We run contract packing lines and build our own line equipment. For wide belts and deep cartons we need a ceiling-hung delta picking robot with three arms and a turning tool.

1. Volume is 60 robots a year. This is a premium machine: uptime matters more than price.
2. Working diameter is 1,600 mm. The whole circle must be reachable with the tool face 1,000 to 1,250 mm below the mounting face. On the centre line we need at least 600 mm of vertical travel.
3. Payload is 10 kg including the gripper, held continuously anywhere in that space.
4. The tool must cross the centre at 10 m/s when its face is 1,150 mm below the mounting face.
5. The tool turns without end, at up to 3,600 degrees a second, with 15 Nm continuous and 24 Nm peak. Grippers fit ISO 9409-1-31.5-4-M5.
6. Positions must repeat within 0.2 mm.
7. The robot hangs on three M16 bolts on a 500 mm circle. Its fixed part must stay inside a 1,200 mm circle. We keep 400 mm free above the mounting face.
8. It may weigh 90 kg at most.
9. Our cabinet supplies 560 V DC, 24 V, an enable signal and a Sercos network. It has no room for axis drives.
10. Every axis must hold the full load when power is lost.
11. Open food passes underneath, so no exposed oil or grease may hang over the belt. The hall is at 5 to 40 °C and machines are wiped with damp cloths.
12. Worn joints must be replaceable while the robot hangs in the line.
13. The maker is a stainless fabrication and machining shop. There is no money for casting or moulding tools, and welding is by hand.

---

**Reach sets the arms and rods**

The hardest reach is the edge of the circle opposite an arm, with the tool face 1,250 mm down. With the shoulders 305 mm from the centre and the platform balls 50 mm from it, that arm must span 1,055 mm sideways and 1,146 mm down, or 1,557 mm. A 480 mm upper arm and 1,270 mm rods give 1,750 mm, so the linkage stays clear of its straight position. Rods of 1,100 mm would leave only 23 mm, close to losing control of the platform.

The required space takes the shoulders about 52° up and 86° down. I allow 62° and 90°. At 62° the arm's tip stands 350 mm above the mounting face, inside the 400 mm.

**One shoulder carries nearly everything**

At the edge nearest an arm, its rods hang almost plumb and carry the whole load. Payload, platform, lower telescope and the lower halves of the rods are about 14 kg: 14 × 9.81 × 0.47 m = 65 Nm. The arm, the upper halves of its rods and the push of the other two arms bring the estimate to 79 Nm.

The main motors give 2.2 Nm continuously, 8.7 Nm at peak and 6,000 rpm. The reducer ratio is squeezed from both sides:

- At 38.5:1 the motor holds 2.2 × 38.5 = 84.7 Nm; the axis is rated 80 Nm. It turns at 935°/s, or 16.3 rad/s. At the centre the rod's lever is 0.397 m and its tilt 35.4°, so the motors' speed lets the platform cross at 16.3 × 0.397 / sin 35.4° = 11.2 m/s.
- 30:1 would hold only 66 Nm.
- 50:1 would cross at only 8.6 m/s.

The planetary gearbox bears 230 Nm at peak, so the drive is limited to that although the motor could give more. On a straight, level run from the circle's edge to the centre the three shoulders turn at most 154° together, or 2.69 rad, and give 230 × 2.69 = 618 J. At 10 m/s the 14 kg alone need 14 × 10² / 2 = 700 J. The gearbox's own bearings carry the arm.

**Turning the tool without carrying its motor**

A motor on the platform would be stiffer. But its stator, rotor, brake and gearbox alone weigh 2.8 kg against about 1.7 kg for a lower telescope. The extra 1.1 kg adds 5 Nm at the worst shoulder, which takes it past 80 Nm, and power cables would have to follow the platform. The fourth motor therefore stands on the base and drives the tool through a telescope between two universal joints. Its 1.7 Nm and 10:1 gearbox give 17 Nm for the 15 Nm needed, at 3,600°/s.

A ball spline needs grease over the food. A dry spline on a 20 mm shaft would carry 24 Nm at 10 mm radius, which is 2.4 kN, and 0.25 mm of play would be 1.4° of turn. I use a 20 mm centre tube inside a cage of three 16 mm tubes on a 27 mm radius. The force falls to 0.9 kN and the same play to 0.5°. Acetal films do the sliding. The stroke is 662 mm.

The telescope leans 42° at the edge of the required space. I size it for 45°, where the joint raises its torque to 24 / cos 45° = 34 Nm. The stainless tubes have 1.5 mm walls and are estimated at 124 MPa when plumb, so about 175 MPa when leaning. Expanding cones clamp them inside their sleeves, which leaves the ground outsides clean and lets the telescope be taken apart.

**Joints that run dry and stay closed**

Each arm ends in two hardened 16 mm stainless balls, 110 mm apart. They run in acetal inserts, and one spring near each end of a rod pair draws the sockets on. Each spring is stretched from 72 to 78.7 mm and pulls 61 N, which takes up the play. Each cup reaches the ball's equator and runs on as a plain bore, so a force along the rod cannot wedge it off. The price is that there is no overload release along the rod; only a knock from the side frees it.

The rods are 20 × 0.8 mm stainless tube. They buckle at π² × 193,000 × 2,227 / 1,270² = 2.6 kN, against an estimated 1 kN at peak torque. The universal joints turn in PTFE-lined bushes, and the tool bearing is sealed.

**A light arm with a sound root**

The upper arm is a 50 × 3 mm stainless tube. At 230 Nm it bears 230,000 / 4,912 = 47 MPa. Seven M6 titanium screws at 12 kN on a 50 mm circle hold 7 × 12,000 × 0.15 × 0.025 = 315 Nm by friction. Between the hub's flange and head is a 4 mm radius, because the rods' side load bends that corner to and fro.

**A folded base instead of a casting**

Casting is ruled out. An 8 mm laser-cut plate carries three 6 mm walls, each bent twice and running on to the next arm's bracket, so they close into a ring. Tabs locate them for hand TIG welding. A turned ring in each bracket seats the gearbox and is finished after it is welded into its wall.

A side load estimated at 424 N at a hanging elbow puts 206 Nm into the bracket 70 mm below the plate. Even without the gearbox's hole, its 184 × 6 mm section alone would see 187 MPa, so a gusset stands square to it.

Motors and gearboxes lie along the shoulder axes, all on the same side of their arms. The farthest point is about 540 mm from the centre.

**Drives on the motors**

With no cabinet space, each motor carries its own drive in a milled aluminium tray and cover. All four motors stand on the base, so no cable crosses a moving joint. The housings are one aluminium section in two lengths. O-rings and a gasket keep out damp.

Each motor has a 3 Nm brake that closes without power. That holds 3 × 38.5 = 115 Nm at a shoulder and 30 Nm at the tool. A ground shim sets the brake's air gap to 0.1 mm at 20 °C. The gap grows to 0.29 mm with the housing at 100 °C, inside the 0.35 mm across which the brake pulls in, and leaves 0.06 mm for wear.

**Metals and processes for sixty a year**

Base, arms, rods and guides are stainless 304, which suits the shop and the wiping. Platform, tool flange and the forks and crosses of the universal joints are titanium grade 2, because mass at the platform loads the shoulders; the upper joint uses the same metal. Nearly everything made is laser-cut, turned, milled or sawn, and the stainless structures are then welded. Gearboxes, motor cores, brakes, encoders, bearings and electrical sockets are bought.

**Building and servicing**

Weld each ring into its wall, then the walls to the plate. Build each main servo, join it to its gearbox on the bench where the clamp screw can be reached, and fit the pair as one, then its arm. The fourth gearbox goes on the plate, then its servo. Telescope, platform and rods follow, and the springs go on last. In service, a rod comes away once its springs are unhooked, and the telescope comes off after one clamp screw at the top and two joint pins at the bottom. The base stays hanging.

**Check against the brief**

- Working circle and height: met, by geometry. Centre travel: met, 657 mm as controlled.
- 10 kg held everywhere: to be tested. The estimate of 79 Nm uses up the 80 Nm rating, so it must first be reworked from weighed parts; above 80 Nm the shoulders need stronger motors.
- 10 m/s at the centre: missed with the full payload, for which the 230 Nm peak is too low; to be tested with an empty tool. Motor speed allows 11.2 m/s. Question to the buyer: must all 10 kg cross that fast? If so, the shoulders need stronger and heavier gearboxes and motors, to be worked out before release within the 90 kg and the 1,200 mm circle.
- Tool's 15 Nm, speed and endless turning: met by motor and gearbox ratings. Tool's 24 Nm peak: to be tested with the telescope leaning. Tool mount: met.
- Repeating within 0.2 mm: to be tested on the tool's axis. More than 14 mm off it, missed when the torque reverses, as 0.8° of lost motion alone makes 0.2 mm there; films and joints need less play.
- Bolts: met. Fixed circle: met, about 1,080 mm. Room above: met, 350 mm.
- Mass: met, estimated at under 80 kg.
- Supply, and drives outside the cabinet: met at the drives' sockets. The distribution box that feeds all four isn't in the model yet.
- Holding without power: met at the shoulders, 115 Nm against 79. At the tool the brake's 30 Nm exceed the 24 Nm peak, but the centre tube's clamp is in doubt.
- No exposed lubricant: met at the joints and telescope, which run dry. The tool bearing's seals and the gearboxes' output seals are to be tested for leaks, above all the fourth gearbox's, whose shaft points down. Damp wiping: to be tested.
- 5 to 40 °C: not shown. The heat of motors and drives in a 40 °C hall has to be worked out.
- Uptime: not shown. The wear life of cups, films and bushes needs a long run under load.
- Joint replacement in place: met.
- No casting or moulding tools: met. Price: not costed.

Weak spots, which stay open:

- The telescope is a soft drive. At 15 Nm the tool lags an estimated 3.9° at mid stroke, plus about 0.8° of lost motion. Question to the buyer: how much lag can the grippers bear? Less calls for stiffer tubes.
- The centre tube's cone clamp has little or no spare grip when the telescope leans at peak torque. Before release it needs a cross pin through sleeve and tube, or a stronger cone and screw.
- The shoulders have no hard stops; the controller bounds the travel. A control fault could swing an arm beyond it, or into someone within it. Before release the base must get a fixed stop at each end of every shoulder's travel, strong enough for an arm arriving at full speed under the motor's full torque. Against a rigid stop the present motors would load the gearboxes with 8.7 × 38.5 = 335 Nm, above their 230 Nm, and the rotor's momentum comes on top. So the stops' strength, and the give that spares the gearbox, have to be worked out together with the shoulders' final gearboxes and motors. The model still lacks these stops, and still has the 230 Nm shoulder gearboxes and their present motors.
- The robot has no guard of its own, as that belongs to the line. The manual forbids running it until the line has a guard that drops the enable signal when opened, and that stands far enough off for the arms to stop before a hand reaches them. The stopping time is to be measured on the first robot.
- The base's stitch welds need an endurance run on the first robot. So does the weld at the shoulder end of each arm's tube, where nearly all of the 47 MPa reverses; its fatigue strength must be worked out first, and may call for a thicker wall.

design.py (build123d, millimetres) builds the pieces and their assembly, and ends with product, the parts list, where each made piece names the folder of its shop programs. Its other words: bodies: what moves as one, the first standing still; joins: how the copies of a body hold; joints: a tree, each at 0 in the pose drawn; loops: pins that close a linkage; couples: gears, screws, belts and cables; springs: their two ends; cables: drawn only; order: each copy with the way it comes from, and how far; show: about six seconds of the product at work; stands: false if it is held, hung or bolted down; mounted: what a wall, door or bench holds; yearly: how many are made in a year; spec: the ratings, loads, sizes and flows of such a product; drives: what moves each axis; tools: tool points with their payload; unit: two parts of one bought reducer or screw. Part 1 of 4:

FILE: design.py
"""Four-axis delta picker, 1600 mm working diameter, extended travel, with servo drives built onto its motors."""

import math

from build123d import *


# ---- Kinematics. In an arm's frame x points outward and y along the shoulder axis, toward the motor.
ARMS = (90, 210, 330)
SHOULDER_R, SHOULDER_DROP = 305, 98
ELBOW_X, ELBOW_DROP = 479, 30  # the balls' place on the upper arm: 480 from the shoulder
ROD_LENGTH, BALL_SPACING, PLATFORM_R = 1270, 110, 50
ARM_RISE = 2.4  # the upper arm's tube above level
SHOULDER_RANGE = (-62, 90)  # for a workspace 1600 across and 657 high on its axis, in which the controller keeps the platform
MAIN_RATIO, WRIST_RATIO = 38.5, 10
SERVO_ROLL, WRIST_SERVO_TURN, FORK_TURN = 37.5, -41, 60

# ---- Base
PLATE_T, PAD_H = 8, 14
PLATE_CORNERS = ((279, 38, 10), (385, 38, 4), (385, 100, 25), (273, 220, 25))  # x, y, radius
WALL_T, WALL_Y, WALL_H, WALL_BEND_R = 6, 43, 42, 10
WALL_KNEE_X, WALL_KNEE, WALL_END_X = 160, 30, 237
BRACKET_R, BRACKET_IN, BRACKET_FILLET = 80, 201, 28
PAD_R, PAD_D, PAD_COLLAR_D, PAD_COLLAR_H, PAD_TIP_D, PAD_UNDER = 250, 35, 45, 9, 26, 22
PAD_THREAD, PAD_THREAD_DEPTH = 16, 26  # ceiling bolts M16 on a 500 circle
WELD_GAP = 0.4
TAB_X, TAB_ALONG, TAB_L, TAB_H = 190, 250, 30, 7  # two tabs locate each wall in the plate, and are plug-welded from above
BEAD_LEG, BEAD_L, RING_BEADS = 4, 25, 6  # stitch welds
BEADS_X, BEADS_ALONG, BEADS_DOWN, BEAD_ON_TOE = (190, 310, 365), (40, 100, 160, 220, 280), (33, 81), 21
GUSSET_X, GUSSET_W, GUSSET_EDGE, GUSSET_KNEE_W, GUSSET_KNEE_Z, GUSSET_ANGLE, GUSSET_TOE, GUSSET_TIP_W = 220, 116, 47, 55, 94, 30, 36, 8
POST_AT, POST_D, POST_H = (134, 122), 22, 38
BOSS_ALONG, BOSS_TOP, BOSS_H = 170, 16, 28
COVER_THREAD, COVER_THREAD_DEPTH = 8, 14  # for the optional covers
EARTH_AT = (0, 75)

# ---- Main gearbox: flange type, size 010. Its z is the arm frame's y.
OUTPUT_Y, SEAL_W, RING_END, GEAR_FLANGE_T, GEAR_BODY_END, MOTOR_Y = 34, 5, 64, 7, 96, 153
RING_D, RING_COLLAR_D, GEAR_PILOT_D, GEAR_FLANGE_D, SEAL_D = 120, 122, 90, 118, 95
GEAR_PCD, GEAR_SCREWS, RING_THREAD_L, GEAR_PIN_D = 109, 16, 14, 4
GAUGE_D, GAUGE_DEPTH = 5, 8  # takes the headed gauge on which the hub's lower flat rests while the axis is zeroed
OUTPUT_D, OUTPUT_PCD, OUTPUT_PILOT_D, OUTPUT_PIN_D = 63, 50, 31.5, 6  # ISO 9409-1-50-7-M6
CLAMP_TURN, CLAMP_OFFSET, MAIN_CLAMP_Z = -90, 11.5, 140  # the clamp hub's screw lies behind a plug on the drive's side
WRIST_CLAMP_Z = 67  # the fourth adapter's plug

# ---- Fourth gearbox: size 60. Its z starts at the plate's top.
WRIST_GEAR_H, WRIST_PILOT_D, WRIST_PCD, WRIST_SHAFT_D, WRIST_SHAFT_L = 76.5, 40, 52, 14, 35
KEY_W, KEY_TOP = 5, 9.3  # DIN 6885 key 5 x 5

# ---- Servo, frame 70. z runs back from the flange's face, x points to the drive.
FRAME, FLANGE_T, FLANGE_CORNER_D, MOTOR_PILOT_D, MOTOR_PILOT_L, MOTOR_PCD = 70, 8, 93, 60, 2.5, 82
LONG, SHORT = 256, 215
SHAFT_ENDS = {LONG: (14, 30), SHORT: (11, 23)}
CORNER_R, CHANNEL_R, NECK_X, NECK_W, NECK_FROM, FLUTE_X, FLUTE_R = 38, 5.5, 43, 50, 57, -6, 1.2
STEP_X, STEP_FROM = 38, 20  # ahead of the drive the neck is lower, and it ends short of the flange
CAP_BACK, CAP_T, CAP_SCREW, CAP_HEAD = 8, 5, (20, 13), (8, 2)  # the lengths end at the screws' heads
MOTOR_EARTH, MOTOR_EARTH_DEPTH = (FRAME / 2, 0, FLANGE_T / 2), 8.5
# The motor's inside, with the places named BACK measured from its back
RAW_BORE, STATOR_D, CAP_BORE, SPIGOT_L, TIE_SCREW = 59, 62, 55, 9, (31, 16.5)
FRONT_BEARING, REAR_BEARING, FRONT_BEARING_Z = (17, 35, 10), (12, 28, 8), 3.5  # 6003 and 6001
STACK_FROM, STACK_BACK, WINDING_L, WINDING_D, AIR_GAP_D, ROTOR_BORE = 34, 108, 14, 57, 36, 20
STATOR_SHRINK, STATOR_PIN_X, STATOR_PIN_D, STATOR_PIN_L = 0.09, 30, 4, 14  # shrunk in at 150 C; the housing outgrows it by 0.06 at 100 C
SHIELD_BACK, ENCODER_BACK, SHAFT_BACK, HOUSING_BACK = 54, 40, 22, 12
SHIELD_PIN, SHIELD_PIN_D, SHIELD_PIN_L, SHIELD_PIN_IN = (37.5, 0), 3, 12, 5  # clocks shield and cap to the housing
BRAKE_D, BRAKE_L, BRAKE_PCD, BRAKE_RELIEF_D, ARMATURE_L, BRAKE_KEY_L, KEYSEAT_DEPTH = 44, 30, 37, 24, 12, 10, 3
BRAKE_GAP, BRAKE_PULL_IN = 0.1, 0.35  # at 20 C; the housing outgrows the shaft, so the air gap is 0.05 at 0 C and 0.29 at 100 C, which leaves 0.06 for wear
SHIM_T, SHIM_BLANK_T, SHIM_BORE = 0.7, 1, 30  # the shim is ground to give that gap within 0.01, after gauging the armature's depth from the housing's back
ENCODER_D, ENCODER_PCD, ENCODER_L, ENCODER_TAB_T = 36, 46, 26, 2
LEAD_X, LEAD_NOTCH, LEAD_NOTCH_R = 24.5, (22, 12), 3.2  # the encoder's lead is laid into a notch in the shield's rim
CORD, CORD_GROOVE_W, CORD_GROOVE_DEPTH, SPIGOT_GROOVE = 2, 2.5, 1.55, (10.5, 13.15)  # the static seals, squeezed by 22 %
CIRCLIP_GROOVE, CIRCLIP_T, BORE_LEAD_IN = (37, 1.6), 1.5, 0.8  # DIN 472 for 35

# ---- Drive on the servo. x runs from its front end to the back, z up from the housing's neck.
DRIVE_L, DRIVE_OVERHANG, DRIVE_CORNER_R = 188, 36, 4
TRAY_H, GASKET_T, GASKET_GAP, COVER_TOP, COVER_BEVEL, PANEL_H = 7.2, 1, 0.8, 25.5, 4, 1
NOSE_L, NOSE_DROP, SCREW_SEAT_Z, REAR_NOTCH, PANEL_NOTCH_D = 50, 6, 18, 9, 14
COVER_SCREWS = ((7, 21), (120, 30.5), (183.5, 30.5))
PANEL = ((60, 22), (66, 26), (161, 26), (171, 22))  # half outline of the raised field
RIB_FROM, RIB_TO, RIB_BREAK, RIB_PITCH, RIB_COUNT, RIB_DEPTH, RIB_R = 86, 167, (112, 141), 8, 5, 0.6, 1.5
WINDOW_X, WINDOW_SIZE, WINDOW_T, WINDOW_LEDGE = 65, (22, 39), 1.5, 3
# The drive's inside
FLOOR_T, CEILING_Z, LOW_CEILING_Z, ROOM_R = 2.5, 24, 19, 3
ROOM = ((5, 15.5), (12.5, 15.5), (12.5, 30), (110, 30), (115, 25), (125, 25), (130, 30), (171, 30), (177, 24), (183, 24))
CONVERTER_AT, CONVERTER_ROOM, CONVERTER_CEILING_Z = (110, 0.5), (26, 11), 24.8  # a recess in the cover leaves 1.1 over the gate supply, the tallest part
LEAD_WAY_X, LEAD_WAY, LEAD_WAY_R = 80, (32, 24), 6.2
TRAY_SCREWS = ((10, 8.5), (86, 17))  # clear of both boards, so that the drive comes off whole
NECK_SEAL = ((4, 13), (40, 22.3), (130, 22.3))  # half of the cord's path round every hole in the floor
LEDGE = ((75, 30), (75, 22), (106, 22), (109, 25))  # carries the earth screw and the inverter's front bosses
EARTH_LUG, EARTH_LUG_TURN, EARTH_LUG_DEPTH, LUG_T = (80, -26), 30, 5, 0.8
STOP_D, STOP_HOLE_D = 5.6, 6.2  # the cover stands on a collar at each screw
BOARD_Z, BOARD_T, BOARD_BOSS_D, BOARD_HOLE_D = 9.5, 1.6, 7, 3.2
CONTROL_X, CONTROL_W, CONTROL_HOLES = (15, 74), 56, ((24, 20.5), (24, -20.5), (56, 20.5), (56, -20.5))
INVERTER_EDGE, INVERTER_HOLES = ((95.5, 29.5), (106, 29.5), (112, 23.5), (181, 23.5)), ((102, 25.5), (102, -25.5), (165, 19.5))
MODULE_X, MODULE_SIZE, MODULE_Z, MODULE_HOLE_PITCH, MODULE_ROWS, MODULE_ACCESS_D = 140, (36, 23, 3.1), 5, 31.8, 28, 6.5
SOCKET_X, SOCKET_INSERT_AT, SOCKET_INSERT, SOCKET_SCREW = 171, (173, 4.5), (12, 22), (162, 10)
POWER_PINS, POWER_PIN_D = ((176.5, 12.5), (169.5, 12.5)), 1.7
MOTOR_PLUG_X, PHASE_Y, PLUG_PEGS, PLUG_PEG_D = 114.3, (-19.5, -13.5, -7.5), ((-4.32, 2.15), (-4.32, 9.85)), 3  # Micro-Fit 43650
SENSOR_PLUG_Y, BRAKE_PLUG_Y, ENCODER_PLUG_Y, SUPPLY_PLUG_Y, LINK_Y = -21.5, -13.5, -2, 12.5, 13.7

# ---- Upper arm
ARM_D, ARM_WALL, ARM_HEAD_D, ARM_SPIGOT_L, ARM_POCKET_D, ARM_END_WALL = 50, 3, 51, 5, 38, 5  # wall, spigot and pocket
HUB_T, HUB_HEAD_X, HUB_HEAD_T, HUB_PILOT_L, HUB_PIN_DEPTH, HUB_SCREW_HEAD = 16, 25, 18, 3, 6.5, (10.5, 5)
ARM_PIN_SHANK, ARM_PIN_HEAD, ARM_PIN_LAND, ARM_PIN_FLANK = 5.5, 4.5, 1, 30  # a diamond pin: the pilot centres the hub, and the pin only clocks it
HUB_PIN_D = OUTPUT_PIN_D - 0.02  # reamed under size: the pin's m6 shank is 0.012 to 0.032 tight in it, and can't turn
HUB_ROOT_R = 4  # between flange and head, where the rods' side load bends the hub to and fro
HUB_LAND_D, HUB_RELIEF = 62, 1  # only the land bears on the output flange; the rest runs clear of seal and ring
VENT_D = 3  # lets the air out of the tube while it is welded, and is welded shut last; left open here
CROSS_T, CROSS_BAR_H, CROSS_ARCH_W, CROSS_ARCH_H, CROSS_FILLET, CROSS_CHAMFER = 13, 12, 44, 8.5, 4.5, 1.5
BAR_TAPER, CROSS_TAPER_L, PLATFORM_TAPER_L = 1, 12, 8  # the bars of crosspiece and platform narrow toward their ball pins

# ---- Ball joints and rods
BALL_D, BALL_PLAY, BALL_STAND, BALL_NECK_D, BALL_NECK_R, BALL_COLLAR_D, BALL_THREAD, BALL_STUD = 16, 0.16, 11, 6.5, 1.6, 10, 6, 10
BALL_KEY, BALL_KEY_DEPTH = 4, 4  # hexagon socket in the ball's pole
ACETAL_PRESS = 0.09  # the inserts close by as much when pressed in, which leaves 0.07 of play
CUP_LEAD_IN, EYE_CHAMFER = 0.5, 0.5  # the cup reaches the ball's equator and runs on as a plain bore, so no force along the rod can wedge it off
ROD_D, ROD_WALL, ROD_OFFSET = 20, 0.8, 3
EYE_D, EYE_T, EYE_NECK_D, EYE_NECK_R, EYE_L, EYE_SPIGOT, EYE_BORE, EYE_BORE_FROM = 26, 10, 9.6, 3, 40, 3, 15.5, 24
INSERT_D, INSERT_NOSE_D, INSERT_STEP, INSERT_HOLE = 19.5, 15.5, 5.5, 8
ANCHOR_Z, ANCHOR_D, ROLLER_D, ROLLER_W, ROLLER_GROOVE_D, ROLLER_GROOVE_R, ROLLER_PLAY = 32, 5, 9.5, 4, 7.5, 1.5, 0.1
WIRE_D, HOOK_WRAP, HOOK_TAIL, BRACKET_LEG = 2.5, 190, 3, 5.2
SPRING_D, SPRING_WIRE, SPRING_COILS, SPRING_FREE = 12, 2.2, 24, 72  # 61 N as fitted; 146 N with a rod lifted off its ball, when the hooks bear 52 % of the wire's strength

# ---- Platform
PLATFORM_T, PLATFORM_BAR_W, PLATFORM_WEB, PLATFORM_LOBE, PLATFORM_FILLET, HOSE_HOLE = 12, 12, 32, (6, 13), 6.2, 8
TOOL_BEARING, TOOL_BEARING_Z = (50, 65, 7), -4.5  # 61810
RETAINER_D, RETAINER_BORE, RETAINER_PCD = 82, 60, 73
BEARING_NIP = 0.2  # both rings stand proud of their seats, so that retainer and yoke clamp them
TOOL_D, TOOL_LIP, TOOL_PCD, TOOL_RECESS, TOOL_PIN_D, YOKE_PCD, YOKE_PIN_D = 54, 2, 31.5, (20, 4), 5, 44, 3  # ISO 9409-1-31.5-4-M5

# ---- Universal joints and telescope
UPPER_JOINT_DROP, LOWER_JOINT_RISE = 61, 25
YOKE_D, YOKE_GAP, YOKE_THROAT, YOKE_ARCH, YOKE_FILLET, EAR_R = 35, 25, 19, 18.5, 6.2, 8
DRIVE_HUB, TUBE_HUB, BLOCK_HUB = 47, 39, 24
YOKE_SLIT, YOKE_SCREW, YOKE_NOTCH_W, TUBE_SEAT_Z, TUBE_PIN_Z, TUBE_PIN_D, TUBE_YOKE_HOLE = 1.5, (5, 12, 37), 10, 21, 30, 4, 12
STEM_D, STEM_ROOT_R, STEM_MOUTH_R, STEM_PIN_D = 13.5, 3, 3.2, 4  # the lower joint's stem has a round root, which the mouth of the block's hub clears
SPIDER_T, SPIDER_CORNER, JOURNAL_D, JOURNAL_SEAT, JOURNAL_END, JOURNAL_PLAY = 13, 4, 8, 2, 17, 0.02
SPIDER_END_PLAY = 0.2  # of the cross between two bushes' flanges; gap, cross and flanges together scatter by 0.13
BUSH_D, BUSH_FLANGE_D, BUSH_FLANGE_T, BUSH_L, BUSH_PRESS = 10, 15, 1, 5.5, 0.04  # ISO 3547 flanged bush, burnished to size in the ear
CENTRE_TUBE, CENTRE_TUBE_L, OUTER_TUBE, OUTER_TUBE_L, TUBE_CIRCLE_R = (20, 1.5), 764, (16, 1.5), 777, 27  # walls
TUBE_GRIND, TUBE_LEAD = 0.1, (0.6, 1.5)  # ground under size, with a lead at each end
UPPER_GUIDE_H, MIDDLE_GUIDE_H, BLOCK_H, GUIDE_PLATE_T, GUIDE_RIM, GUIDE_FILLET = 45, 35, 30, 2, 3, 30  # the plates' arms hold the tubes' ends square
SLEEVE_WALL, SLEEVE_STEP, SLEEVE_BAND, BLOCK_WAIST_D = 2, 0.5, 9, 16
FILM_T, FILM_LIP, FILM_PLAY, FILM_GAP = 0.5, 4, 0.25, 6  # the gap in degrees; of the play, the film's scatter may take 0.08, its recess 0.02 and the tubes' places 0.12
CLAMP_PLAY = 0.03  # of a tube in its clamp sleeve; each guide is bored after welding, in one clamping, to 0.02 of true place
CAP_WASHER_T, EXPANDER_L, CONE_L, CONE_TAPER, CONE_WALL, EXPANDER_SLIT, TUBE_SLIT_L, SLIT_SAW_D = 1.5, 24, 14, 3, 0.8, 1, 28, 80
EXPANDER_PLAY, CONE_OUT = 0.2, 3  # as they slip in; the screw then draws the cone 1.1 further

PITCH = {3: 0.5, 4: 0.7, 5: 0.8, 6: 1, 8: 1.25, 10: 1.5, 12: 1.75, 16: 2}
TAP_DRILL = {3: 2.5, 4: 3.3, 5: 4.2, 6: 5, 8: 6.8, 16: 14}
CLEARANCE = {3: 3.4, 4: 4.5, 5: 5.5, 6: 6.6}
SUNK_M3, SERRATED_T = 6.8, 0.9

# ---- Sizes that follow
CRANK = Vector(ELBOW_X, 0, -ELBOW_DROP).rotate(Axis.Y, -ARM_RISE)
ROD_TILT = math.degrees(math.asin((SHOULDER_R + CRANK.X - PLATFORM_R) / ROD_LENGTH))
PLATFORM_Z = EYE_D / 2
SHOULDER_Z = PLATFORM_Z + ROD_LENGTH * math.cos(math.radians(ROD_TILT)) - CRANK.Z
ELBOW = CRANK + Vector(SHOULDER_R, 0, SHOULDER_Z)
PLATE_TOP = SHOULDER_Z + SHOULDER_DROP - PAD_H
PLATE_UNDER = PLATE_TOP - PLATE_T
AXIS_DEPTH = PLATE_UNDER - SHOULDER_Z
WALL_MID = WALL_Y + WALL_T / 2
PAD_X = math.sqrt(PAD_R**2 - WALL_MID**2)
UPPER_JOINT_Z, LOWER_JOINT_Z = PLATE_TOP - UPPER_JOINT_DROP, PLATFORM_Z + LOWER_JOINT_RISE
BAR_END = BALL_SPACING / 2 - BALL_STAND
ARM_TUBE_FROM, ARM_TUBE_TO = HUB_HEAD_X + HUB_HEAD_T, ELBOW_X - CROSS_T / 2
ARM_SPIGOT_D = ARM_D - 2 * ARM_WALL - 0.2
ROLLER_X = ROD_D / 2 + ROLLER_PLAY
ANCHOR_L = 2 * (ROLLER_X + ROLLER_W + ROLLER_PLAY)
HOOK_R, BRACKET_BOW = (ROLLER_GROOVE_D + WIRE_D) / 2, ROLLER_X + ROLLER_W / 2
BRACKET_REACH = math.hypot(BRACKET_LEG + BRACKET_BOW, HOOK_R)
SPRING_FROM = BRACKET_REACH - (WIRE_D + SPRING_WIRE) / 2  # each loop lies behind its bracket's bow
SPRING_L = BALL_SPACING - 2 * SPRING_FROM
BRAKE_BACK = SHIELD_BACK + SHIM_T + BRAKE_L
ARMATURE_BACK = BRAKE_BACK + BRAKE_GAP + ARMATURE_L
COVER_Z = TRAY_H + GASKET_GAP
BOARD_TOP = BOARD_Z + BOARD_T
RETAINER_Z = TOOL_BEARING_Z + TOOL_BEARING[2]
RETAINER_T = PLATFORM_T / 2 - RETAINER_Z
BLOCK_Z = LOWER_JOINT_Z + BLOCK_HUB
UPPER_GUIDE_Z = BLOCK_Z + OUTER_TUBE_L - UPPER_GUIDE_H
MIDDLE_GUIDE_Z = UPPER_JOINT_Z - TUBE_SEAT_Z - CENTRE_TUBE_L
SPIDER = YOKE_GAP - 2 * BUSH_FLANGE_T - SPIDER_END_PLAY

UP, DOWN = (Align.CENTER, Align.CENTER, Align.MIN), (Align.CENTER, Align.CENTER, Align.MAX)


# ======== Sketching aids
def polar(radius, angle):
    return radius * math.cos(math.radians(angle)), radius * math.sin(math.radians(angle))


def bolt_circle(pcd, count, start=0.0):
    return [polar(pcd / 2, start + 360 * k / count) for k in range(count)]


def turn_xy(point, angle):
    v = Vector(*point[:2]).rotate(Axis.Z, angle)
    return (v.X, v.Y, *point[2:])


def both_sides(half):
    return [*half, *((x, -y, *rest) for x, y, *rest in reversed(half))]


def four_corners(x, y):
    return [(x, y), (-x, y), (-x, -y), (x, -y)]


def outline(corners, radius=0.0):
    """A flat face through (x, y) or (x, y, corner radius)."""
    with BuildSketch() as sketch:
        Polygon(*[c[:2] for c in corners], align=None)
        for x, y, *own in corners:
            if r := own[0] if own else radius:
                fillet(sketch.vertices().sort_by_distance((x, y, 0))[0], r)
    face = sketch.face()
    return face if face.normal_at().Z > 0 else -face


def offset_outline(face, amount):
    return Face(face.outer_wire().offset_2d(amount))


def half_section(outside, inside=None):
    """Half of a turned piece, from two chains of (diameter, z) or (diameter, z, radius of the arc that ends there)."""
    inside = inside or [(0, outside[0][1]), (0, outside[-1][1])]
    with BuildSketch(Plane.XZ) as sketch:
        with BuildLine():
            for chain in (outside, inside, (outside[0][:2], inside[0][:2]), (outside[-1][:2], inside[-1][:2])):
                for a, b in zip(chain, chain[1:]):
                    start, end = (a[0] / 2, a[1]), (b[0] / 2, b[1])
                    if len(b) > 2:
                        RadiusArc(start, end, b[2])
                    elif start != end:
                        Line(start, end)
        make_face()
    return sketch.sketch


def plain(d, z0, z1, edge=0.0):
    """A cylindrical chain; edge chamfers a shaft's ends, or, if negative, a bore's mouths."""
    return [(d - 2 * edge, z0), (d, z0 + abs(edge)), (d, z1 - abs(edge)), (d - 2 * edge, z1)] if edge else [(d, z0), (d, z1)]


def turned(outside, inside=None):
    with BuildPart() as piece:
        revolve(half_section(outside, inside), Axis.Z)
    return piece.part


def drill(d, depth):
    """A hole down from each current location."""
    Cylinder(d / 2, depth, align=DOWN, mode=Mode.SUBTRACT)


def core_depth(size, depth):
    return depth + 2.5 * PITCH[size]


def tap_blind(size, depth):
    drill(size, depth)
    drill(TAP_DRILL[size], core_depth(size, depth))


def countersink_m3(depth):
    drill(CLEARANCE[3], depth)
    Cone(CLEARANCE[3] / 2, SUNK_M3 / 2, (SUNK_M3 - CLEARANCE[3]) / 2, align=DOWN, mode=Mode.SUBTRACT)


def on_top(points, z):
    return Locations(*[(x, y, z) for x, y in points])


def facing(origin, normal):
    return Plane(origin=origin, z_dir=normal).location


# ======== Base: a weldment of stainless plate
PLATE_OUTLINE = [turn_xy(corner, arm) for arm in ARMS for corner in PLATE_CORNERS]
PAD_PLACES = [turn_xy((PAD_X, WALL_MID), arm) for arm in ARMS]
WRIST_SCREWS = bolt_circle(WRIST_PCD, 4, WRIST_SERVO_TURN + 45)

# The wall's middle line: along the arm, across to the next arm, and square onto that arm's bracket
WALL_WAY = polar(1, 180 - WALL_KNEE)
WALL_SPAN = (WALL_END_X - turn_xy((WALL_KNEE_X, WALL_MID), -120)[0]) / turn_xy(WALL_WAY, -120)[0]
WALL_PATH = [(SHOULDER_R + BRACKET_R, WALL_MID), (WALL_KNEE_X, WALL_MID),
             (WALL_KNEE_X + WALL_SPAN * WALL_WAY[0], WALL_MID + WALL_SPAN * WALL_WAY[1]), turn_xy((WALL_END_X, WALL_Y), 120)]


def on_slant(along):
    return Location((WALL_KNEE_X + along * WALL_WAY[0], WALL_MID + along * WALL_WAY[1]), -WALL_KNEE)


TABS = [Pos(TAB_X, WALL_MID), on_slant(TAB_ALONG)]
TAB_SLOTS = [Rot(Z=arm) * tab * Rectangle(TAB_L + WELD_GAP, WALL_T + WELD_GAP) for arm in ARMS for tab in TABS]
PAD_NOTCH = ((PAD_COLLAR_D / 2 + 1, 0), (PAD_COLLAR_D / 2 + 1, -PAD_COLLAR_H - 1), (PAD_TIP_D / 2 + 1, -PAD_UNDER - 1))
BRACKET_LOWER = [(BRACKET_IN, -WALL_H, BRACKET_FILLET), (BRACKET_IN, -AXIS_DEPTH - BRACKET_R, BRACKET_R),
                 (SHOULDER_R + BRACKET_R, -AXIS_DEPTH - BRACKET_R, BRACKET_R)]


def make_base_plate():
    with BuildPart() as plate:
        extrude(outline(PLATE_OUTLINE), PLATE_T)
        for slot in TAB_SLOTS:
            extrude(slot, PLATE_T, mode=Mode.SUBTRACT)
        with on_top(PAD_PLACES, PLATE_T):
            drill(PAD_D + WELD_GAP, PLATE_T)
        with on_top([(0, 0)], PLATE_T):
            drill(WRIST_PILOT_D, PLATE_T)
        with on_top(WRIST_SCREWS, PLATE_T):
            drill(CLEARANCE[5], PLATE_T)
        with on_top([EARTH_AT], PLATE_T):
            drill(6, PLATE_T)
    return plate.part


def make_side_wall():
    notch = outline([*PAD_NOTCH, *((-x, z) for x, z in reversed(PAD_NOTCH))])
    tail = BRACKET_IN - BRACKET_FILLET - 2
    with BuildPart() as wall:
        with BuildLine() as path:
            FilletPolyline(*WALL_PATH, radius=WALL_BEND_R + WALL_T / 2)
        with BuildSketch(Plane.YZ.offset(WALL_PATH[0][0])):
            with Locations((WALL_MID, -WALL_H / 2)):
                Rectangle(WALL_T, WALL_H)
        sweep(path=path.line)
        extrude(Plane.XZ.offset(-WALL_MID) * outline([(tail, 0), (tail, -WALL_H), *BRACKET_LOWER, (WALL_PATH[0][0], 0)]), WALL_T / 2, both=True)
        with Locations(facing((SHOULDER_R, WALL_Y + WALL_T, -AXIS_DEPTH), (0, 1, 0))):
            drill(RING_D + WELD_GAP, WALL_T)
        # reliefs for this arm's pad and for the next one's
        extrude(Pos(PAD_X, WALL_MID) * Rot(X=90) * notch, WALL_T, both=True, mode=Mode.SUBTRACT)
        extrude(Rot(Z=120) * Pos(WALL_END_X, WALL_MID) * Rot(Z=90) * Rot(X=90) * notch, WALL_T, both=True, mode=Mode.SUBTRACT)
        with Locations(on_slant(BOSS_ALONG) * Pos(Z=-BOSS_TOP)):
            Box(POST_D + WELD_GAP, 2 * WALL_T, WALL_H, align=DOWN, mode=Mode.SUBTRACT)
        with Locations(*TABS):
            Box(TAB_L, WALL_T, TAB_H, align=UP)
    return wall.part


GUSSET_UPPER = [(0, 0), (GUSSET_W, 0), (GUSSET_W, -GUSSET_EDGE), (GUSSET_KNEE_W, -GUSSET_KNEE_Z), (0, -GUSSET_KNEE_Z)]
GUSSET_LOWER = [(0, 0), (GUSSET_KNEE_W, 0), (GUSSET_TIP_W, -GUSSET_TOE), (0, -GUSSET_TOE)]
GUSSET_KNEE = Axis((WALL_BEND_R + WALL_T / 2, 0, -GUSSET_KNEE_Z), (0, -1, 0))
GUSSET_TOE_PLACE = Pos(GUSSET_KNEE.position) * Rot(Y=-GUSSET_ANGLE) * Pos(X=-GUSSET_KNEE.position.X)


def make_gusset():
    with BuildPart() as gusset:
        extrude(Plane.YZ * outline(GUSSET_UPPER), WALL_T / 2, both=True)
        revolve(gusset.faces().sort_by(Axis.Z)[0], GUSSET_KNEE, GUSSET_ANGLE)
        extrude(GUSSET_TOE_PLACE * (Plane.YZ * outline(GUSSET_LOWER)), WALL_T / 2, both=True)
    return gusset.part


RING_OUTSIDE = [(RING_D - 1, OUTPUT_Y), (RING_D, OUTPUT_Y + 0.5), (RING_D, WALL_Y + WALL_T), (RING_COLLAR_D, WALL_Y + WALL_T),
                (RING_COLLAR_D, RING_END - 0.5), (RING_COLLAR_D - 1, RING_END)]
RING_INSIDE = [(SEAL_D + 1, OUTPUT_Y), (SEAL_D, OUTPUT_Y + 0.5), (SEAL_D, OUTPUT_Y + SEAL_W), (GEAR_PILOT_D, OUTPUT_Y + SEAL_W),
               (GEAR_PILOT_D, RING_END - 1), (GEAR_PILOT_D + 2, RING_END)]
GEAR_HOLES = bolt_circle(GEAR_PCD, GEAR_SCREWS)
GEAR_PIN, GAUGE_HOLE = bolt_circle(GEAR_PCD, 2, 180 / GEAR_SCREWS)
GEAR_PIN_DEPTH = 7


def make_gearbox_ring():
    with BuildPart() as ring:
        revolve(half_section(RING_OUTSIDE, RING_INSIDE), Axis.Z)
        with on_top(GEAR_HOLES, RING_END):
            drill(5, RING_END - OUTPUT_Y)
            drill(CLEARANCE[5], RING_END - OUTPUT_Y - RING_THREAD_L)
        with on_top([GEAR_PIN], RING_END):
            drill(GEAR_PIN_D, GEAR_PIN_DEPTH)
        with Locations(facing((*GAUGE_HOLE, OUTPUT_Y), (0, 0, -1))):
            drill(GAUGE_D, GAUGE_DEPTH)
    return ring.part


BEAD_SECTION = [(0, 0), (BEAD_LEG, 0), (0, BEAD_LEG)]


def make_stitch_weld():
    with BuildPart() as bead:
        extrude(outline(BEAD_SECTION), BEAD_L / 2, both=True)
    return bead.part


def make_ring_weld():
    with BuildPart() as bead:
        revolve(Pos(RING_COLLAR_D / 2, 0, WALL_Y + WALL_T) * (Plane.XZ * outline(BEAD_SECTION)), Axis.Z, math.degrees(2 * BEAD_L / RING_COLLAR_D))
    return bead.part


PAD_TOP = PLATE_T + PAD_H
PAD_OUTSIDE = [(PAD_TIP_D, -PAD_UNDER), (PAD_COLLAR_D, -PAD_COLLAR_H), (PAD_COLLAR_D, 0), (PAD_D, 0), (PAD_D, PAD_TOP - 1), (PAD_D - 2, PAD_TOP)]


def make_mounting_pad():
    with BuildPart() as pad:
        revolve(half_section(PAD_OUTSIDE), Axis.Z)
        with Locations((0, 0, PAD_TOP)):
            tap_blind(PAD_THREAD, PAD_THREAD_DEPTH)
    return pad.part


def post_profile(height):
    return plain(POST_D, 0, height, 0.5)


def make_post(height):
    with BuildPart() as post:
        revolve(half_section(post_profile(height)), Axis.Z)
        with Locations((0, 0, height)):
            tap_blind(COVER_THREAD, COVER_THREAD_DEPTH)
    return post.part


def make_cover_post():
    return make_post(POST_H)


def make_wall_boss():
    return make_post(BOSS_H)


# ======== Bought gearboxes
MOTOR_HOLES = bolt_circle(MOTOR_PCD, 4, 45)
OUTPUT_HOLES = bolt_circle(OUTPUT_PCD, 8)[1:]
CLAMP_HUB_D, CLAMP_SEAT, PLUG_D, SUN_D = 36, 4, 10, 10


def motor_square():
    with BuildSketch() as square:
        Rectangle(FRAME, FRAME)
        Circle(FLANGE_CORNER_D / 2, mode=Mode.INTERSECT)
    return square.sketch


def motor_seat(face, clamp_z, room):
    """What an adapter has for its motor: pilot, room for the clamp hub, four threads and the plugged way to the clamp screw."""
    with Locations((0, 0, face)):
        drill(MOTOR_PILOT_D + 0.02, MOTOR_PILOT_L + 0.5)
        drill(CLAMP_HUB_D + 6, room)
    with on_top(MOTOR_HOLES, face):
        drill(5, 14)
    with Locations(facing((CLAMP_OFFSET, FRAME / 2, clamp_z), (0, 1, 0))):
        drill(PLUG_D, FRAME / 2)


def make_gearbox_housing():
    flange = RING_END + GEAR_FLANGE_T
    pilot = GEAR_PILOT_D - 0.02
    with BuildPart() as housing:
        revolve(half_section([(pilot - 2, OUTPUT_Y + SEAL_W + 0.5), (pilot, OUTPUT_Y + SEAL_W + 1.5), (pilot, 54), (85.7, 54), (85.7, 57.4), (pilot, 57.4), (pilot, RING_END),
                              (GEAR_FLANGE_D, RING_END), (GEAR_FLANGE_D, flange), (96, flange), (90, flange + 6), (90, GEAR_BODY_END)],
                             plain(OUTPUT_D + 0.06, OUTPUT_Y + SEAL_W + 0.5, GEAR_BODY_END)), Axis.Z)
        with on_top(GEAR_HOLES, flange):
            drill(CLEARANCE[5], GEAR_FLANGE_T)
        with on_top([GEAR_PIN], flange):
            drill(GEAR_PIN_D + 0.02, GEAR_FLANGE_T)
    return housing.part


def make_gearbox_adapter():
    step, square = 117.5, 125
    with BuildPart() as adapter:
        revolve(half_section([(91, GEAR_BODY_END), (94, GEAR_BODY_END + 3), (94, 109), (93, 109.5), (94, 110), (94, step - 1), (92, step), (68, step), (68, square)],
                             plain(SUN_D + 0.06, GEAR_BODY_END, square)), Axis.Z)
        extrude(Pos(Z=square) * motor_square(), MOTOR_Y - square)
        with on_top(bolt_circle(83, 8, 22.5), step):
            Cylinder(3.5, 4, align=UP)
        with BuildSketch(Plane.XY.offset(step + 4)):
            with Locations(*bolt_circle(83, 8, 22.5)):
                RegularPolygon(1.5, 6, major_radius=False)
        extrude(amount=-2.5, mode=Mode.SUBTRACT)
        motor_seat(MOTOR_Y, MAIN_CLAMP_Z, 33)
    return adapter.part


def make_gearbox_output():
    back = GEAR_BODY_END - 0.1
    with BuildPart() as output:
        revolve(half_section([(OUTPUT_D - 1, OUTPUT_Y), (OUTPUT_D, OUTPUT_Y + 0.5), (OUTPUT_D, back)],
                             [(OUTPUT_PILOT_D, OUTPUT_Y), (OUTPUT_PILOT_D, OUTPUT_Y + 6), (0, OUTPUT_Y + 6), (0, 70), (SUN_D + 0.4, 70), (SUN_D + 0.4, back)]), Axis.Z)
        with on_top(OUTPUT_HOLES, OUTPUT_Y + 10):
            drill(6, 10)
        with on_top([(OUTPUT_PCD / 2, 0)], OUTPUT_Y + 5):
            drill(OUTPUT_PIN_D, 5)
    return output.part


def make_clamp_input(sun_from, hub_from, face, clamp_z, length):
    """The sun's shaft with its slit clamp hub."""
    shaft_d, shaft_l = SHAFT_ENDS[length]
    top = face - MOTOR_PILOT_L - 1.5
    with BuildPart() as sun:
        revolve(half_section([(SUN_D, sun_from), (SUN_D, hub_from), (CLAMP_HUB_D, hub_from), (CLAMP_HUB_D, top)],
                             [(0, sun_from), (0, face - shaft_l - 0.5), (shaft_d, face - shaft_l - 0.5), (shaft_d, top - 0.5), (shaft_d + 1, top)]), Axis.Z)
        with Locations((CLAMP_HUB_D / 4, 0, top)):
            Box(CLAMP_HUB_D / 2, 1.5, top - hub_from - 3, align=DOWN, mode=Mode.SUBTRACT)
        with Locations(facing((CLAMP_OFFSET, CLAMP_HUB_D / 2, clamp_z), (0, 1, 0))):
            drill(5, CLAMP_HUB_D)
            drill(CLEARANCE[5], CLAMP_HUB_D / 2)
            drill(9, CLAMP_HUB_D / 2 - CLAMP_SEAT)
    return sun.part


def make_gearbox_input():
    return make_clamp_input(70.1, MOTOR_Y - 32.9, MOTOR_Y, MAIN_CLAMP_Z, LONG)


def make_output_seal():
    return turned(plain(SEAL_D, OUTPUT_Y, OUTPUT_Y + SEAL_W), [(OUTPUT_D, OUTPUT_Y), (OUTPUT_D, OUTPUT_Y + 2), (OUTPUT_D + 6, OUTPUT_Y + SEAL_W)])


def make_lobed_ring():
    with BuildPart() as ring:
        with BuildSketch(Plane.XZ):
            with Locations((85.7 / 2 + 1.31, 55.7)):
                Rectangle(1.8, 1.8)
                with GridLocations(1.52, 1.52, 2, 2):
                    Circle(0.55)
        revolve(axis=Axis.Z)
    return ring.part


WRIST_RING = (18.5, 51.5)


def make_wrist_gearbox_base():
    with BuildPart() as base:
        revolve(half_section([(WRIST_PILOT_D - 1, -3), (WRIST_PILOT_D - 0.03, -2.5), (WRIST_PILOT_D - 0.03, 0), (41, 0), (41, 1.2), (45, 1.2), (45, 0), (68, 0), (68, 13), (60, WRIST_RING[0])],
                             plain(17.06, -3, WRIST_RING[0])), Axis.Z)
        with on_top(bolt_circle(WRIST_PCD, 4, 45), 10):
            drill(5, 10)
    return base.part


def make_wrist_gearbox_ring():
    with BuildPart() as ring:
        revolve(half_section(plain(60, *WRIST_RING), [(44, WRIST_RING[0]), (44, 42), (SUN_D + 0.06, 42), (SUN_D + 0.06, 49.9), (CLAMP_HUB_D + 6, 49.9), (CLAMP_HUB_D + 6, WRIST_RING[1])]), Axis.Z)
        with Locations(*[facing((x, y, WRIST_RING[1] - 4.5), (x, y, 0)) for x, y in bolt_circle(60, 4)]):
            drill(3, 3)
    return ring.part


def make_wrist_gearbox_adapter():
    with BuildPart() as adapter:
        revolve(half_section(plain(60, WRIST_RING[1], 60)), Axis.Z)
        extrude(Pos(Z=60) * motor_square(), WRIST_GEAR_H - 60)
        motor_seat(WRIST_GEAR_H, WRIST_CLAMP_Z, WRIST_GEAR_H - WRIST_RING[1])
    return adapter.part


def make_wrist_gearbox_output():
    end, collar, carrier = -WRIST_SHAFT_L, DRIVE_HUB - UPPER_JOINT_DROP, WRIST_RING[0] + 0.1
    with BuildPart() as output:
        revolve(half_section([(WRIST_SHAFT_D - 1, end), (WRIST_SHAFT_D, end + 0.5), (WRIST_SHAFT_D, collar), (17, collar), (17, carrier), (43, carrier), (43, 41.9)],
                             [(0, end), (0, 25), (SUN_D + 0.4, 25), (SUN_D + 0.4, 41.9)]), Axis.Z)
        with Locations((0, -KEY_TOP + 0.3 + KEY_W / 2, end + 2)):
            Box(KEY_W - 0.02, KEY_W, 18, align=UP)
    return output.part


def make_wrist_gearbox_input():
    return make_clamp_input(25.1, 50, WRIST_GEAR_H, WRIST_CLAMP_Z, SHORT)


# ======== Servo
FRAME_FLAT = CORNER_R * math.sqrt(2) - FRAME / 2
FRAME_CORNERS = [(-FRAME / 2, FRAME_FLAT, 3), (-FRAME_FLAT, FRAME / 2, 3), (FRAME_FLAT, FRAME / 2, 3)]
FRAME_OUTLINE = outline(both_sides([*FRAME_CORNERS, (FRAME / 2, FRAME_FLAT, 3)]))


def servo_section():
    """The outline of housing, shield and rear cap: a square with cut corners, screw channels and the drive's neck."""
    with BuildSketch() as section:
        add(outline(both_sides([*FRAME_CORNERS, (FRAME / 2 + FRAME_FLAT - NECK_W / 2, NECK_W / 2), (NECK_X, NECK_W / 2)])))
        with Locations(*MOTOR_HOLES):
            Circle(CHANNEL_R, mode=Mode.SUBTRACT)
    return section.sketch


def housing_section():
    with BuildSketch() as section:
        add(servo_section())
        with Locations((FLUTE_X, FRAME / 2), (FLUTE_X, -FRAME / 2)):
            Circle(FLUTE_R, mode=Mode.SUBTRACT)
        Circle(RAW_BORE / 2, mode=Mode.SUBTRACT)
    return section.sketch


def drive_place(length):
    return Plane(origin=(NECK_X, 0, length + DRIVE_OVERHANG - DRIVE_L), x_dir=(0, 0, 1), z_dir=(1, 0, 0)).location


TIE_HOLES, CAP_HOLES = four_corners(*TIE_SCREW), four_corners(*CAP_SCREW)
TIE_DEPTH, TRAY_THREAD_DEPTH, CAP_SPIGOT_L, CAP_SPIGOT_D = 9, 9, 3, CAP_BORE - 0.05
SHIELD_SEAT_L = SHIELD_BACK - HOUSING_BACK + 1
TRAY_HOLES, NECK_SEAL_PATH = both_sides(TRAY_SCREWS), outline(both_sides(NECK_SEAL), 3 * CORD)


def make_servo_housing(length):
    """The stator goes in from the front and the shield from the back."""
    back = length - HOUSING_BACK
    step = [(FRAME / 2, STEP_FROM), (STEP_X, STEP_FROM + STEP_X - FRAME / 2), (STEP_X, NECK_FROM), (NECK_X, NECK_FROM), (NECK_X, STEP_FROM)]
    with BuildPart() as housing:
        extrude(Pos(Z=FLANGE_T) * housing_section(), back - FLANGE_T)
        extrude(Pos(Z=FLANGE_T) * (servo_section() - FRAME_OUTLINE), STEP_FROM - FLANGE_T, dir=(0, 0, 1), mode=Mode.SUBTRACT)
        extrude(Plane.XZ * outline(step), FRAME, both=True, mode=Mode.SUBTRACT)
        for z, out, depth in ((FLANGE_T, -1, length - STACK_BACK - FLANGE_T), (back, 1, SHIELD_SEAT_L)):
            with Locations(facing((0, 0, z), (0, 0, out))):
                drill(STATOR_D, depth)
                Cone(STATOR_D / 2, STATOR_D / 2 + BORE_LEAD_IN, BORE_LEAD_IN, align=DOWN, mode=Mode.SUBTRACT)
            with Locations(*[facing((x, y, z), (0, 0, out)) for x, y in TIE_HOLES]):
                tap_blind(3, TIE_DEPTH)
        with on_top([SHIELD_PIN], back):
            drill(SHIELD_PIN_D + 0.02, SHIELD_PIN_IN + 1)
        with Locations(drive_place(length) * Pos(STATOR_PIN_X, 0)):
            drill(STATOR_PIN_D, STATOR_PIN_L)
        with Locations(*[drive_place(length) * Pos(x, y) for x, y in TRAY_HOLES]):
            tap_blind(4, TRAY_THREAD_DEPTH)
        with BuildSketch(Plane(drive_place(length) * Pos(LEAD_WAY_X, 0))):
            RectangleRounded(*LEAD_WAY, LEAD_WAY_R)
        extrude(amount=-NECK_X / 2, mode=Mode.SUBTRACT)
        with BuildSketch(Plane(drive_place(length))):
            add(offset_outline(NECK_SEAL_PATH, CORD_GROOVE_W / 2) - offset_outline(NECK_SEAL_PATH, -CORD_GROOVE_W / 2))
        extrude(amount=-CORD_GROOVE_DEPTH, mode=Mode.SUBTRACT)
    return housing.part


def make_neck_seal():
    path = NECK_SEAL_PATH.outer_wire().moved(Pos(Z=CORD / 2 - CORD_GROOVE_DEPTH))
    with BuildPart() as seal:
        with BuildSketch(Plane(origin=path @ 0, z_dir=path % 0)):
            Circle(CORD / 2)
        sweep(path=path)
    return seal.part


def make_servo_housing_long():
    return make_servo_housing(LONG)


def make_servo_housing_short():
    return make_servo_housing(SHORT)

SHAFT_SEAL = (17, 25, 4)
FLANGE_END, SHAFT_SEAL_END, CIRCLIP_Z = FLANGE_T + SPIGOT_L, SHAFT_SEAL[2] - MOTOR_PILOT_L, FRONT_BEARING_Z + FRONT_BEARING[2]
SPIGOT_GROOVE_D = STATOR_D - 2 * CORD_GROOVE_DEPTH
FLANGE_PILOT = [(MOTOR_PILOT_D - 1, -MOTOR_PILOT_L), (MOTOR_PILOT_D - 0.01, 0.5 - MOTOR_PILOT_L), (MOTOR_PILOT_D - 0.01, 0)]
FLANGE_SPIGOT = [*plain(STATOR_D - 0.03, FLANGE_T, SPIGOT_GROOVE[0]), *plain(SPIGOT_GROOVE_D, *SPIGOT_GROOVE), *plain(STATOR_D - 0.03, SPIGOT_GROOVE[1], FLANGE_END - 0.5), (STATOR_D - 1, FLANGE_END)]
FLANGE_OUTSIDE = [*FLANGE_PILOT, *plain(FLANGE_CORNER_D, 0, FLANGE_T), *FLANGE_SPIGOT]
FLANGE_INSIDE = [(SHAFT_SEAL[1] + 1, -MOTOR_PILOT_L), (SHAFT_SEAL[1], 0.5 - MOTOR_PILOT_L), (SHAFT_SEAL[1], SHAFT_SEAL_END), (22, SHAFT_SEAL_END), (22, FRONT_BEARING_Z - 0.5),
                 (30, FRONT_BEARING_Z - 0.5), (30, FRONT_BEARING_Z), *plain(FRONT_BEARING[1], FRONT_BEARING_Z, CIRCLIP_Z), *plain(CIRCLIP_GROOVE[0], CIRCLIP_Z, CIRCLIP_Z + CIRCLIP_GROOVE[1]),
                 *plain(FRONT_BEARING[1], CIRCLIP_Z + CIRCLIP_GROOVE[1], FLANGE_END - 0.5), (FRONT_BEARING[1] + 1, FLANGE_END)]
TIE_HEAD = (6, 3.5)


def make_servo_flange():
    with BuildPart() as flange:
        revolve(half_section(FLANGE_OUTSIDE, FLANGE_INSIDE), Axis.Z)
        Box(FRAME, FRAME, 3 * FLANGE_END, mode=Mode.INTERSECT)
        with on_top(MOTOR_HOLES, FLANGE_T):
            drill(CLEARANCE[5], FLANGE_T)
        with Locations(*[facing((x, y, 0), (0, 0, -1)) for x, y in TIE_HOLES]):
            drill(CLEARANCE[3], FLANGE_T)
            drill(*TIE_HEAD)
        with Locations(facing(MOTOR_EARTH, (1, 0, 0))):
            tap_blind(4, MOTOR_EARTH_DEPTH)
    return flange.part


def make_circlip():
    """Sprung into its groove, with a lug for the pliers at each end."""
    rim, eyes = CIRCLIP_GROOVE[0] / 2, [polar(15, side * 24) for side in (1, -1)]
    with BuildPart() as clip:
        with BuildSketch():
            Circle(rim)
            with Locations((0.7, 0)):
                Circle(rim - 2.7, mode=Mode.SUBTRACT)
            Rectangle(rim, 9, align=(Align.MIN, Align.CENTER), mode=Mode.SUBTRACT)
            with Locations(*eyes):
                Circle(2.4)
                Circle(1.2, mode=Mode.SUBTRACT)
        extrude(amount=CIRCLIP_T)
    return clip.part


SHAFT_COLLAR_D, ARMATURE_BORE, ENCODER_BORE, BOND_GAP, SHAFT_THREAD_DEPTH = 22, 15, 8, 0.04, 8  # the armature's hub is keyed, and pressed to its shoulder, H7/r6
BRAKE_KEY_BACK, KEYSEAT_X = ARMATURE_BACK - ARMATURE_L / 2, ARMATURE_BORE / 2 - KEYSEAT_DEPTH


def shaft_profile(length):
    """From the output end to the encoder; every seat has a lead-in."""
    end_d, end_l = SHAFT_ENDS[length]
    front, rear = FRONT_BEARING[0] + 0.01, REAR_BEARING[0] + 0.01
    rising = ((end_d - 0.01, -end_l, -MOTOR_PILOT_L), (front, -MOTOR_PILOT_L, FRONT_BEARING_Z + FRONT_BEARING[2]))
    falling = ((ROTOR_BORE - BOND_GAP, length - STACK_BACK), (18, length - ARMATURE_BACK), (ARMATURE_BORE + 0.02, length - BRAKE_BACK - BRAKE_GAP),
               (14.5, length - SHIELD_BACK), (rear, length - SHIELD_BACK + REAR_BEARING[2]), (ENCODER_BORE - 0.02, length - SHAFT_BACK))
    chain = [point for d, z0, z1 in rising for point in ((d - 1, z0), (d, z0 + 0.5), (d, z1))]
    chain += plain(SHAFT_COLLAR_D, chain[-1][1], STACK_FROM)
    for d, z in falling:
        chain += [(d, chain[-1][1]), (d, z - 0.3), (d - 0.6, z)]
    return chain


def make_rotor_shaft(length):
    with BuildPart() as shaft:
        revolve(half_section(shaft_profile(length)), Axis.Z)
        with Locations((0, 0, length - SHAFT_BACK)):
            tap_blind(3, SHAFT_THREAD_DEPTH)
        with BuildSketch(Plane.YZ.offset(KEYSEAT_X)):
            with Locations((0, length - BRAKE_KEY_BACK)):
                SlotOverall(BRAKE_KEY_L, KEY_W, rotation=90)
        extrude(amount=KEY_W, mode=Mode.SUBTRACT)
    return shaft.part


def make_rotor_shaft_long():
    return make_rotor_shaft(LONG)


def make_rotor_shaft_short():
    return make_rotor_shaft(SHORT)


def make_stator(length):
    """With a groove along its stack for the pin that clocks it."""
    front, back = STACK_FROM, length - STACK_BACK
    with BuildPart() as stator:
        revolve(half_section([(WINDING_D - 4, front - WINDING_L), (WINDING_D, front - WINDING_L + 2), (WINDING_D, front), *plain(STATOR_D + STATOR_SHRINK, front, back, 0.3), *plain(WINDING_D, back, back + WINDING_L)],
                             [(42, front - WINDING_L), (38, front), (AIR_GAP_D, front), (AIR_GAP_D, back), (38, back), (42, back + WINDING_L)]), Axis.Z)
        with Locations((NECK_X - STATOR_PIN_L - 0.2, 0, front)):
            Box(STATOR_PIN_L, STATOR_PIN_D + 0.05, back - front, align=(Align.MIN, Align.CENTER, Align.MIN), mode=Mode.SUBTRACT)
    return stator.part


def make_magnet_rotor(length):
    return turned(plain(AIR_GAP_D - 1, STACK_FROM, length - STACK_BACK, 0.5), plain(ROTOR_BORE, STACK_FROM, length - STACK_BACK))


SHIELD_T, SHIELD_FLANGE_Z, SHIELD_L = (SHIELD_BACK - z for z in (ENCODER_BACK, HOUSING_BACK, CAP_BACK))
WAVE_ROOM, WAVE_H, WAVE_SHEET, WAVE_RING = 1.5, 1.7, 0.3, (23, 27.6)
SHIELD_GROOVE, SHIELD_BLANK_D, SHIELD_HOLE_D = [SHIELD_FLANGE_Z + FLANGE_T - z for z in SPIGOT_GROOVE[::-1]], 100, 20
SHIELD_OUTSIDE = [(STATOR_D - 1, 0), *plain(STATOR_D - 0.03, 0.5, SHIELD_GROOVE[0]), *plain(SPIGOT_GROOVE_D, *SHIELD_GROOVE), *plain(STATOR_D - 0.03, SHIELD_GROOVE[1], SHIELD_FLANGE_Z),
                  *plain(SHIELD_BLANK_D, SHIELD_FLANGE_Z, SHIELD_L)]
SHIELD_INSIDE = [(REAR_BEARING[1] + 1, 0), *plain(REAR_BEARING[1], 0.5, REAR_BEARING[2] + WAVE_ROOM), *plain(SHIELD_HOLE_D, REAR_BEARING[2] + WAVE_ROOM, SHIELD_T),
                 *plain(CAP_BORE, SHIELD_T, SHIELD_L - 0.3), (CAP_BORE + 0.6, SHIELD_L)]
BRAKE_HOLES, ENCODER_HOLES = bolt_circle(BRAKE_PCD, 3, 60), bolt_circle(ENCODER_PCD, 2, 90)
LEAD_NOTCH_X = BRAKE_D / 2 + 0.5


def make_bearing_shield():
    """A flanged cup that carries brake, bearing and encoder, and stays fast while the cap is off."""
    with BuildPart() as shield:
        revolve(half_section(SHIELD_OUTSIDE, SHIELD_INSIDE), Axis.Z)
        extrude(servo_section(), SHIELD_L, mode=Mode.INTERSECT)
        with on_top(BRAKE_HOLES, SHIELD_T):
            drill(CLEARANCE[3], SHIELD_T)
            drill(*TIE_HEAD)
        with on_top(ENCODER_HOLES, SHIELD_T):
            drill(3, SHIELD_T)
        with on_top(CAP_HOLES, SHIELD_T):
            drill(4, SHIELD_T)
        with on_top(TIE_HOLES, SHIELD_L):
            countersink_m3(SHIELD_L - SHIELD_FLANGE_Z)
        with on_top([SHIELD_PIN], SHIELD_L):
            drill(SHIELD_PIN_D, SHIELD_L - SHIELD_FLANGE_Z)
        with BuildSketch(Plane.YZ.offset(LEAD_NOTCH_X)):
            RectangleRounded(LEAD_NOTCH[1], 2 * LEAD_NOTCH[0], LEAD_NOTCH_R)
        extrude(amount=STATOR_D, mode=Mode.SUBTRACT)
    return shield.part


def make_brake_shim():
    """It stands the brake off the bearing: the outer ring floats in its bore on the wave washer, and needs 0.19 of that room when the housing is at 100 C."""
    with BuildPart() as shim:
        revolve(half_section(plain(BRAKE_D, 0, SHIM_T), plain(SHIM_BORE, 0, SHIM_T)), Axis.Z)
        with on_top(BRAKE_HOLES, SHIM_T):
            drill(CLEARANCE[3], SHIM_T)
    return shim.part


def make_wave_washer():
    """Three waves about the plane z = 0."""
    rise = (WAVE_H - WAVE_SHEET) / 2
    rims = [Spline([(*polar(d / 2, a), rise * math.cos(math.radians(3 * a)) - WAVE_SHEET / 2) for a in range(0, 360, 10)], periodic=True) for d in WAVE_RING]
    with BuildPart() as washer:
        extrude(Face.make_surface_from_curves(rims[0].edge(), rims[1].edge()), WAVE_SHEET, dir=(0, 0, 1))
    return washer.part


def make_brake():
    with BuildPart() as brake:
        revolve(half_section(plain(BRAKE_D, -BRAKE_L, 0), [*plain(16, -BRAKE_L, -2), *plain(BRAKE_RELIEF_D, -2, 0)]), Axis.Z)
        with on_top(BRAKE_HOLES, 0):
            drill(3, 7)
    return brake.part


def make_brake_armature():
    with BuildPart() as armature:
        revolve(half_section([*plain(26, 0, ARMATURE_L - 4), *plain(34, ARMATURE_L - 4, ARMATURE_L)], plain(ARMATURE_BORE, 0, ARMATURE_L)), Axis.Z)
        Box(KEYSEAT_X + KEY_W + 0.3, KEY_W + 0.02, ARMATURE_L, align=(Align.MIN, Align.CENTER, Align.MIN), mode=Mode.SUBTRACT)
    return armature.part


def make_brake_key():  # DIN 6885 A
    with BuildPart() as key:
        with BuildSketch(Plane.YZ):
            SlotOverall(BRAKE_KEY_L, KEY_W, rotation=90)
        extrude(amount=KEY_W)
    return key.part


def make_encoder():
    with BuildPart() as encoder:
        revolve(half_section(plain(ENCODER_D, 0, ENCODER_L), plain(14.1, 0, ENCODER_L)), Axis.Z)
        with BuildSketch():
            SlotCenterToCenter(ENCODER_PCD, 8, rotation=90)
            Circle(ENCODER_D / 2 - 1, mode=Mode.SUBTRACT)
            with Locations(*ENCODER_HOLES):
                Circle(CLEARANCE[3] / 2, mode=Mode.SUBTRACT)
        extrude(amount=ENCODER_TAB_T)
        with Locations((21.75, 0, ENCODER_L)):
            Box(9.5, 7, 6, align=DOWN)  # the plug of its lead
    return encoder.part


HUB_FLOOR = (ENCODER_BACK - SHAFT_BACK, ENCODER_BACK - SHAFT_BACK + 2)


def make_encoder_hub():
    """A blind hollow shaft; one screw draws its floor onto the motor shaft's end."""
    return turned(plain(14, 0.5, ENCODER_L), [*plain(ENCODER_BORE, 0.5, HUB_FLOOR[0]), *plain(CLEARANCE[3], *HUB_FLOOR), *plain(ENCODER_BORE, HUB_FLOOR[1], ENCODER_L)])


CAP_PIN_DEPTH = SHIELD_PIN_L - SHIELD_PIN_IN - (HOUSING_BACK - CAP_BACK) + 0.6


def make_rear_cap():
    with BuildPart() as cap:
        extrude(servo_section(), CAP_T)
        Cylinder(CAP_SPIGOT_D / 2 + CORD_GROOVE_W, CORD_GROOVE_DEPTH, align=UP, mode=Mode.SUBTRACT)
        revolve(half_section([(CAP_SPIGOT_D - 1, -CAP_SPIGOT_L), (CAP_SPIGOT_D, 0.5 - CAP_SPIGOT_L), (CAP_SPIGOT_D, CORD_GROOVE_DEPTH)]), Axis.Z)
        with on_top(CAP_HOLES, CAP_T):
            drill(CLEARANCE[4], CAP_T + CAP_SPIGOT_L)
            drill(*CAP_HEAD)
        with Locations(facing((*SHIELD_PIN, 0), (0, 0, -1))):
            drill(SHIELD_PIN_D + 0.02, CAP_PIN_DEPTH)
    return cap.part


# ======== Drive
COVER_HOLES = both_sides(COVER_SCREWS)
BOARD_HOLES = [*CONTROL_HOLES, *INVERTER_HOLES]
MODULE_HOLES = [(MODULE_X + side * MODULE_HOLE_PITCH / 2, 0) for side in (-1, 1)]
SOCKET_HOLES = both_sides([SOCKET_SCREW])
DRIVE_OUTLINE = both_sides([(0, FRAME / 2), (DRIVE_L, FRAME / 2)])
BOARD_THREAD_DEPTH = 5.5
MODULE_SEAT = (MODULE_SIZE[0] + 2, MODULE_SIZE[1])
TRAY_ROOM = both_sides([*ROOM[:3], *LEDGE, *ROOM[5:]])
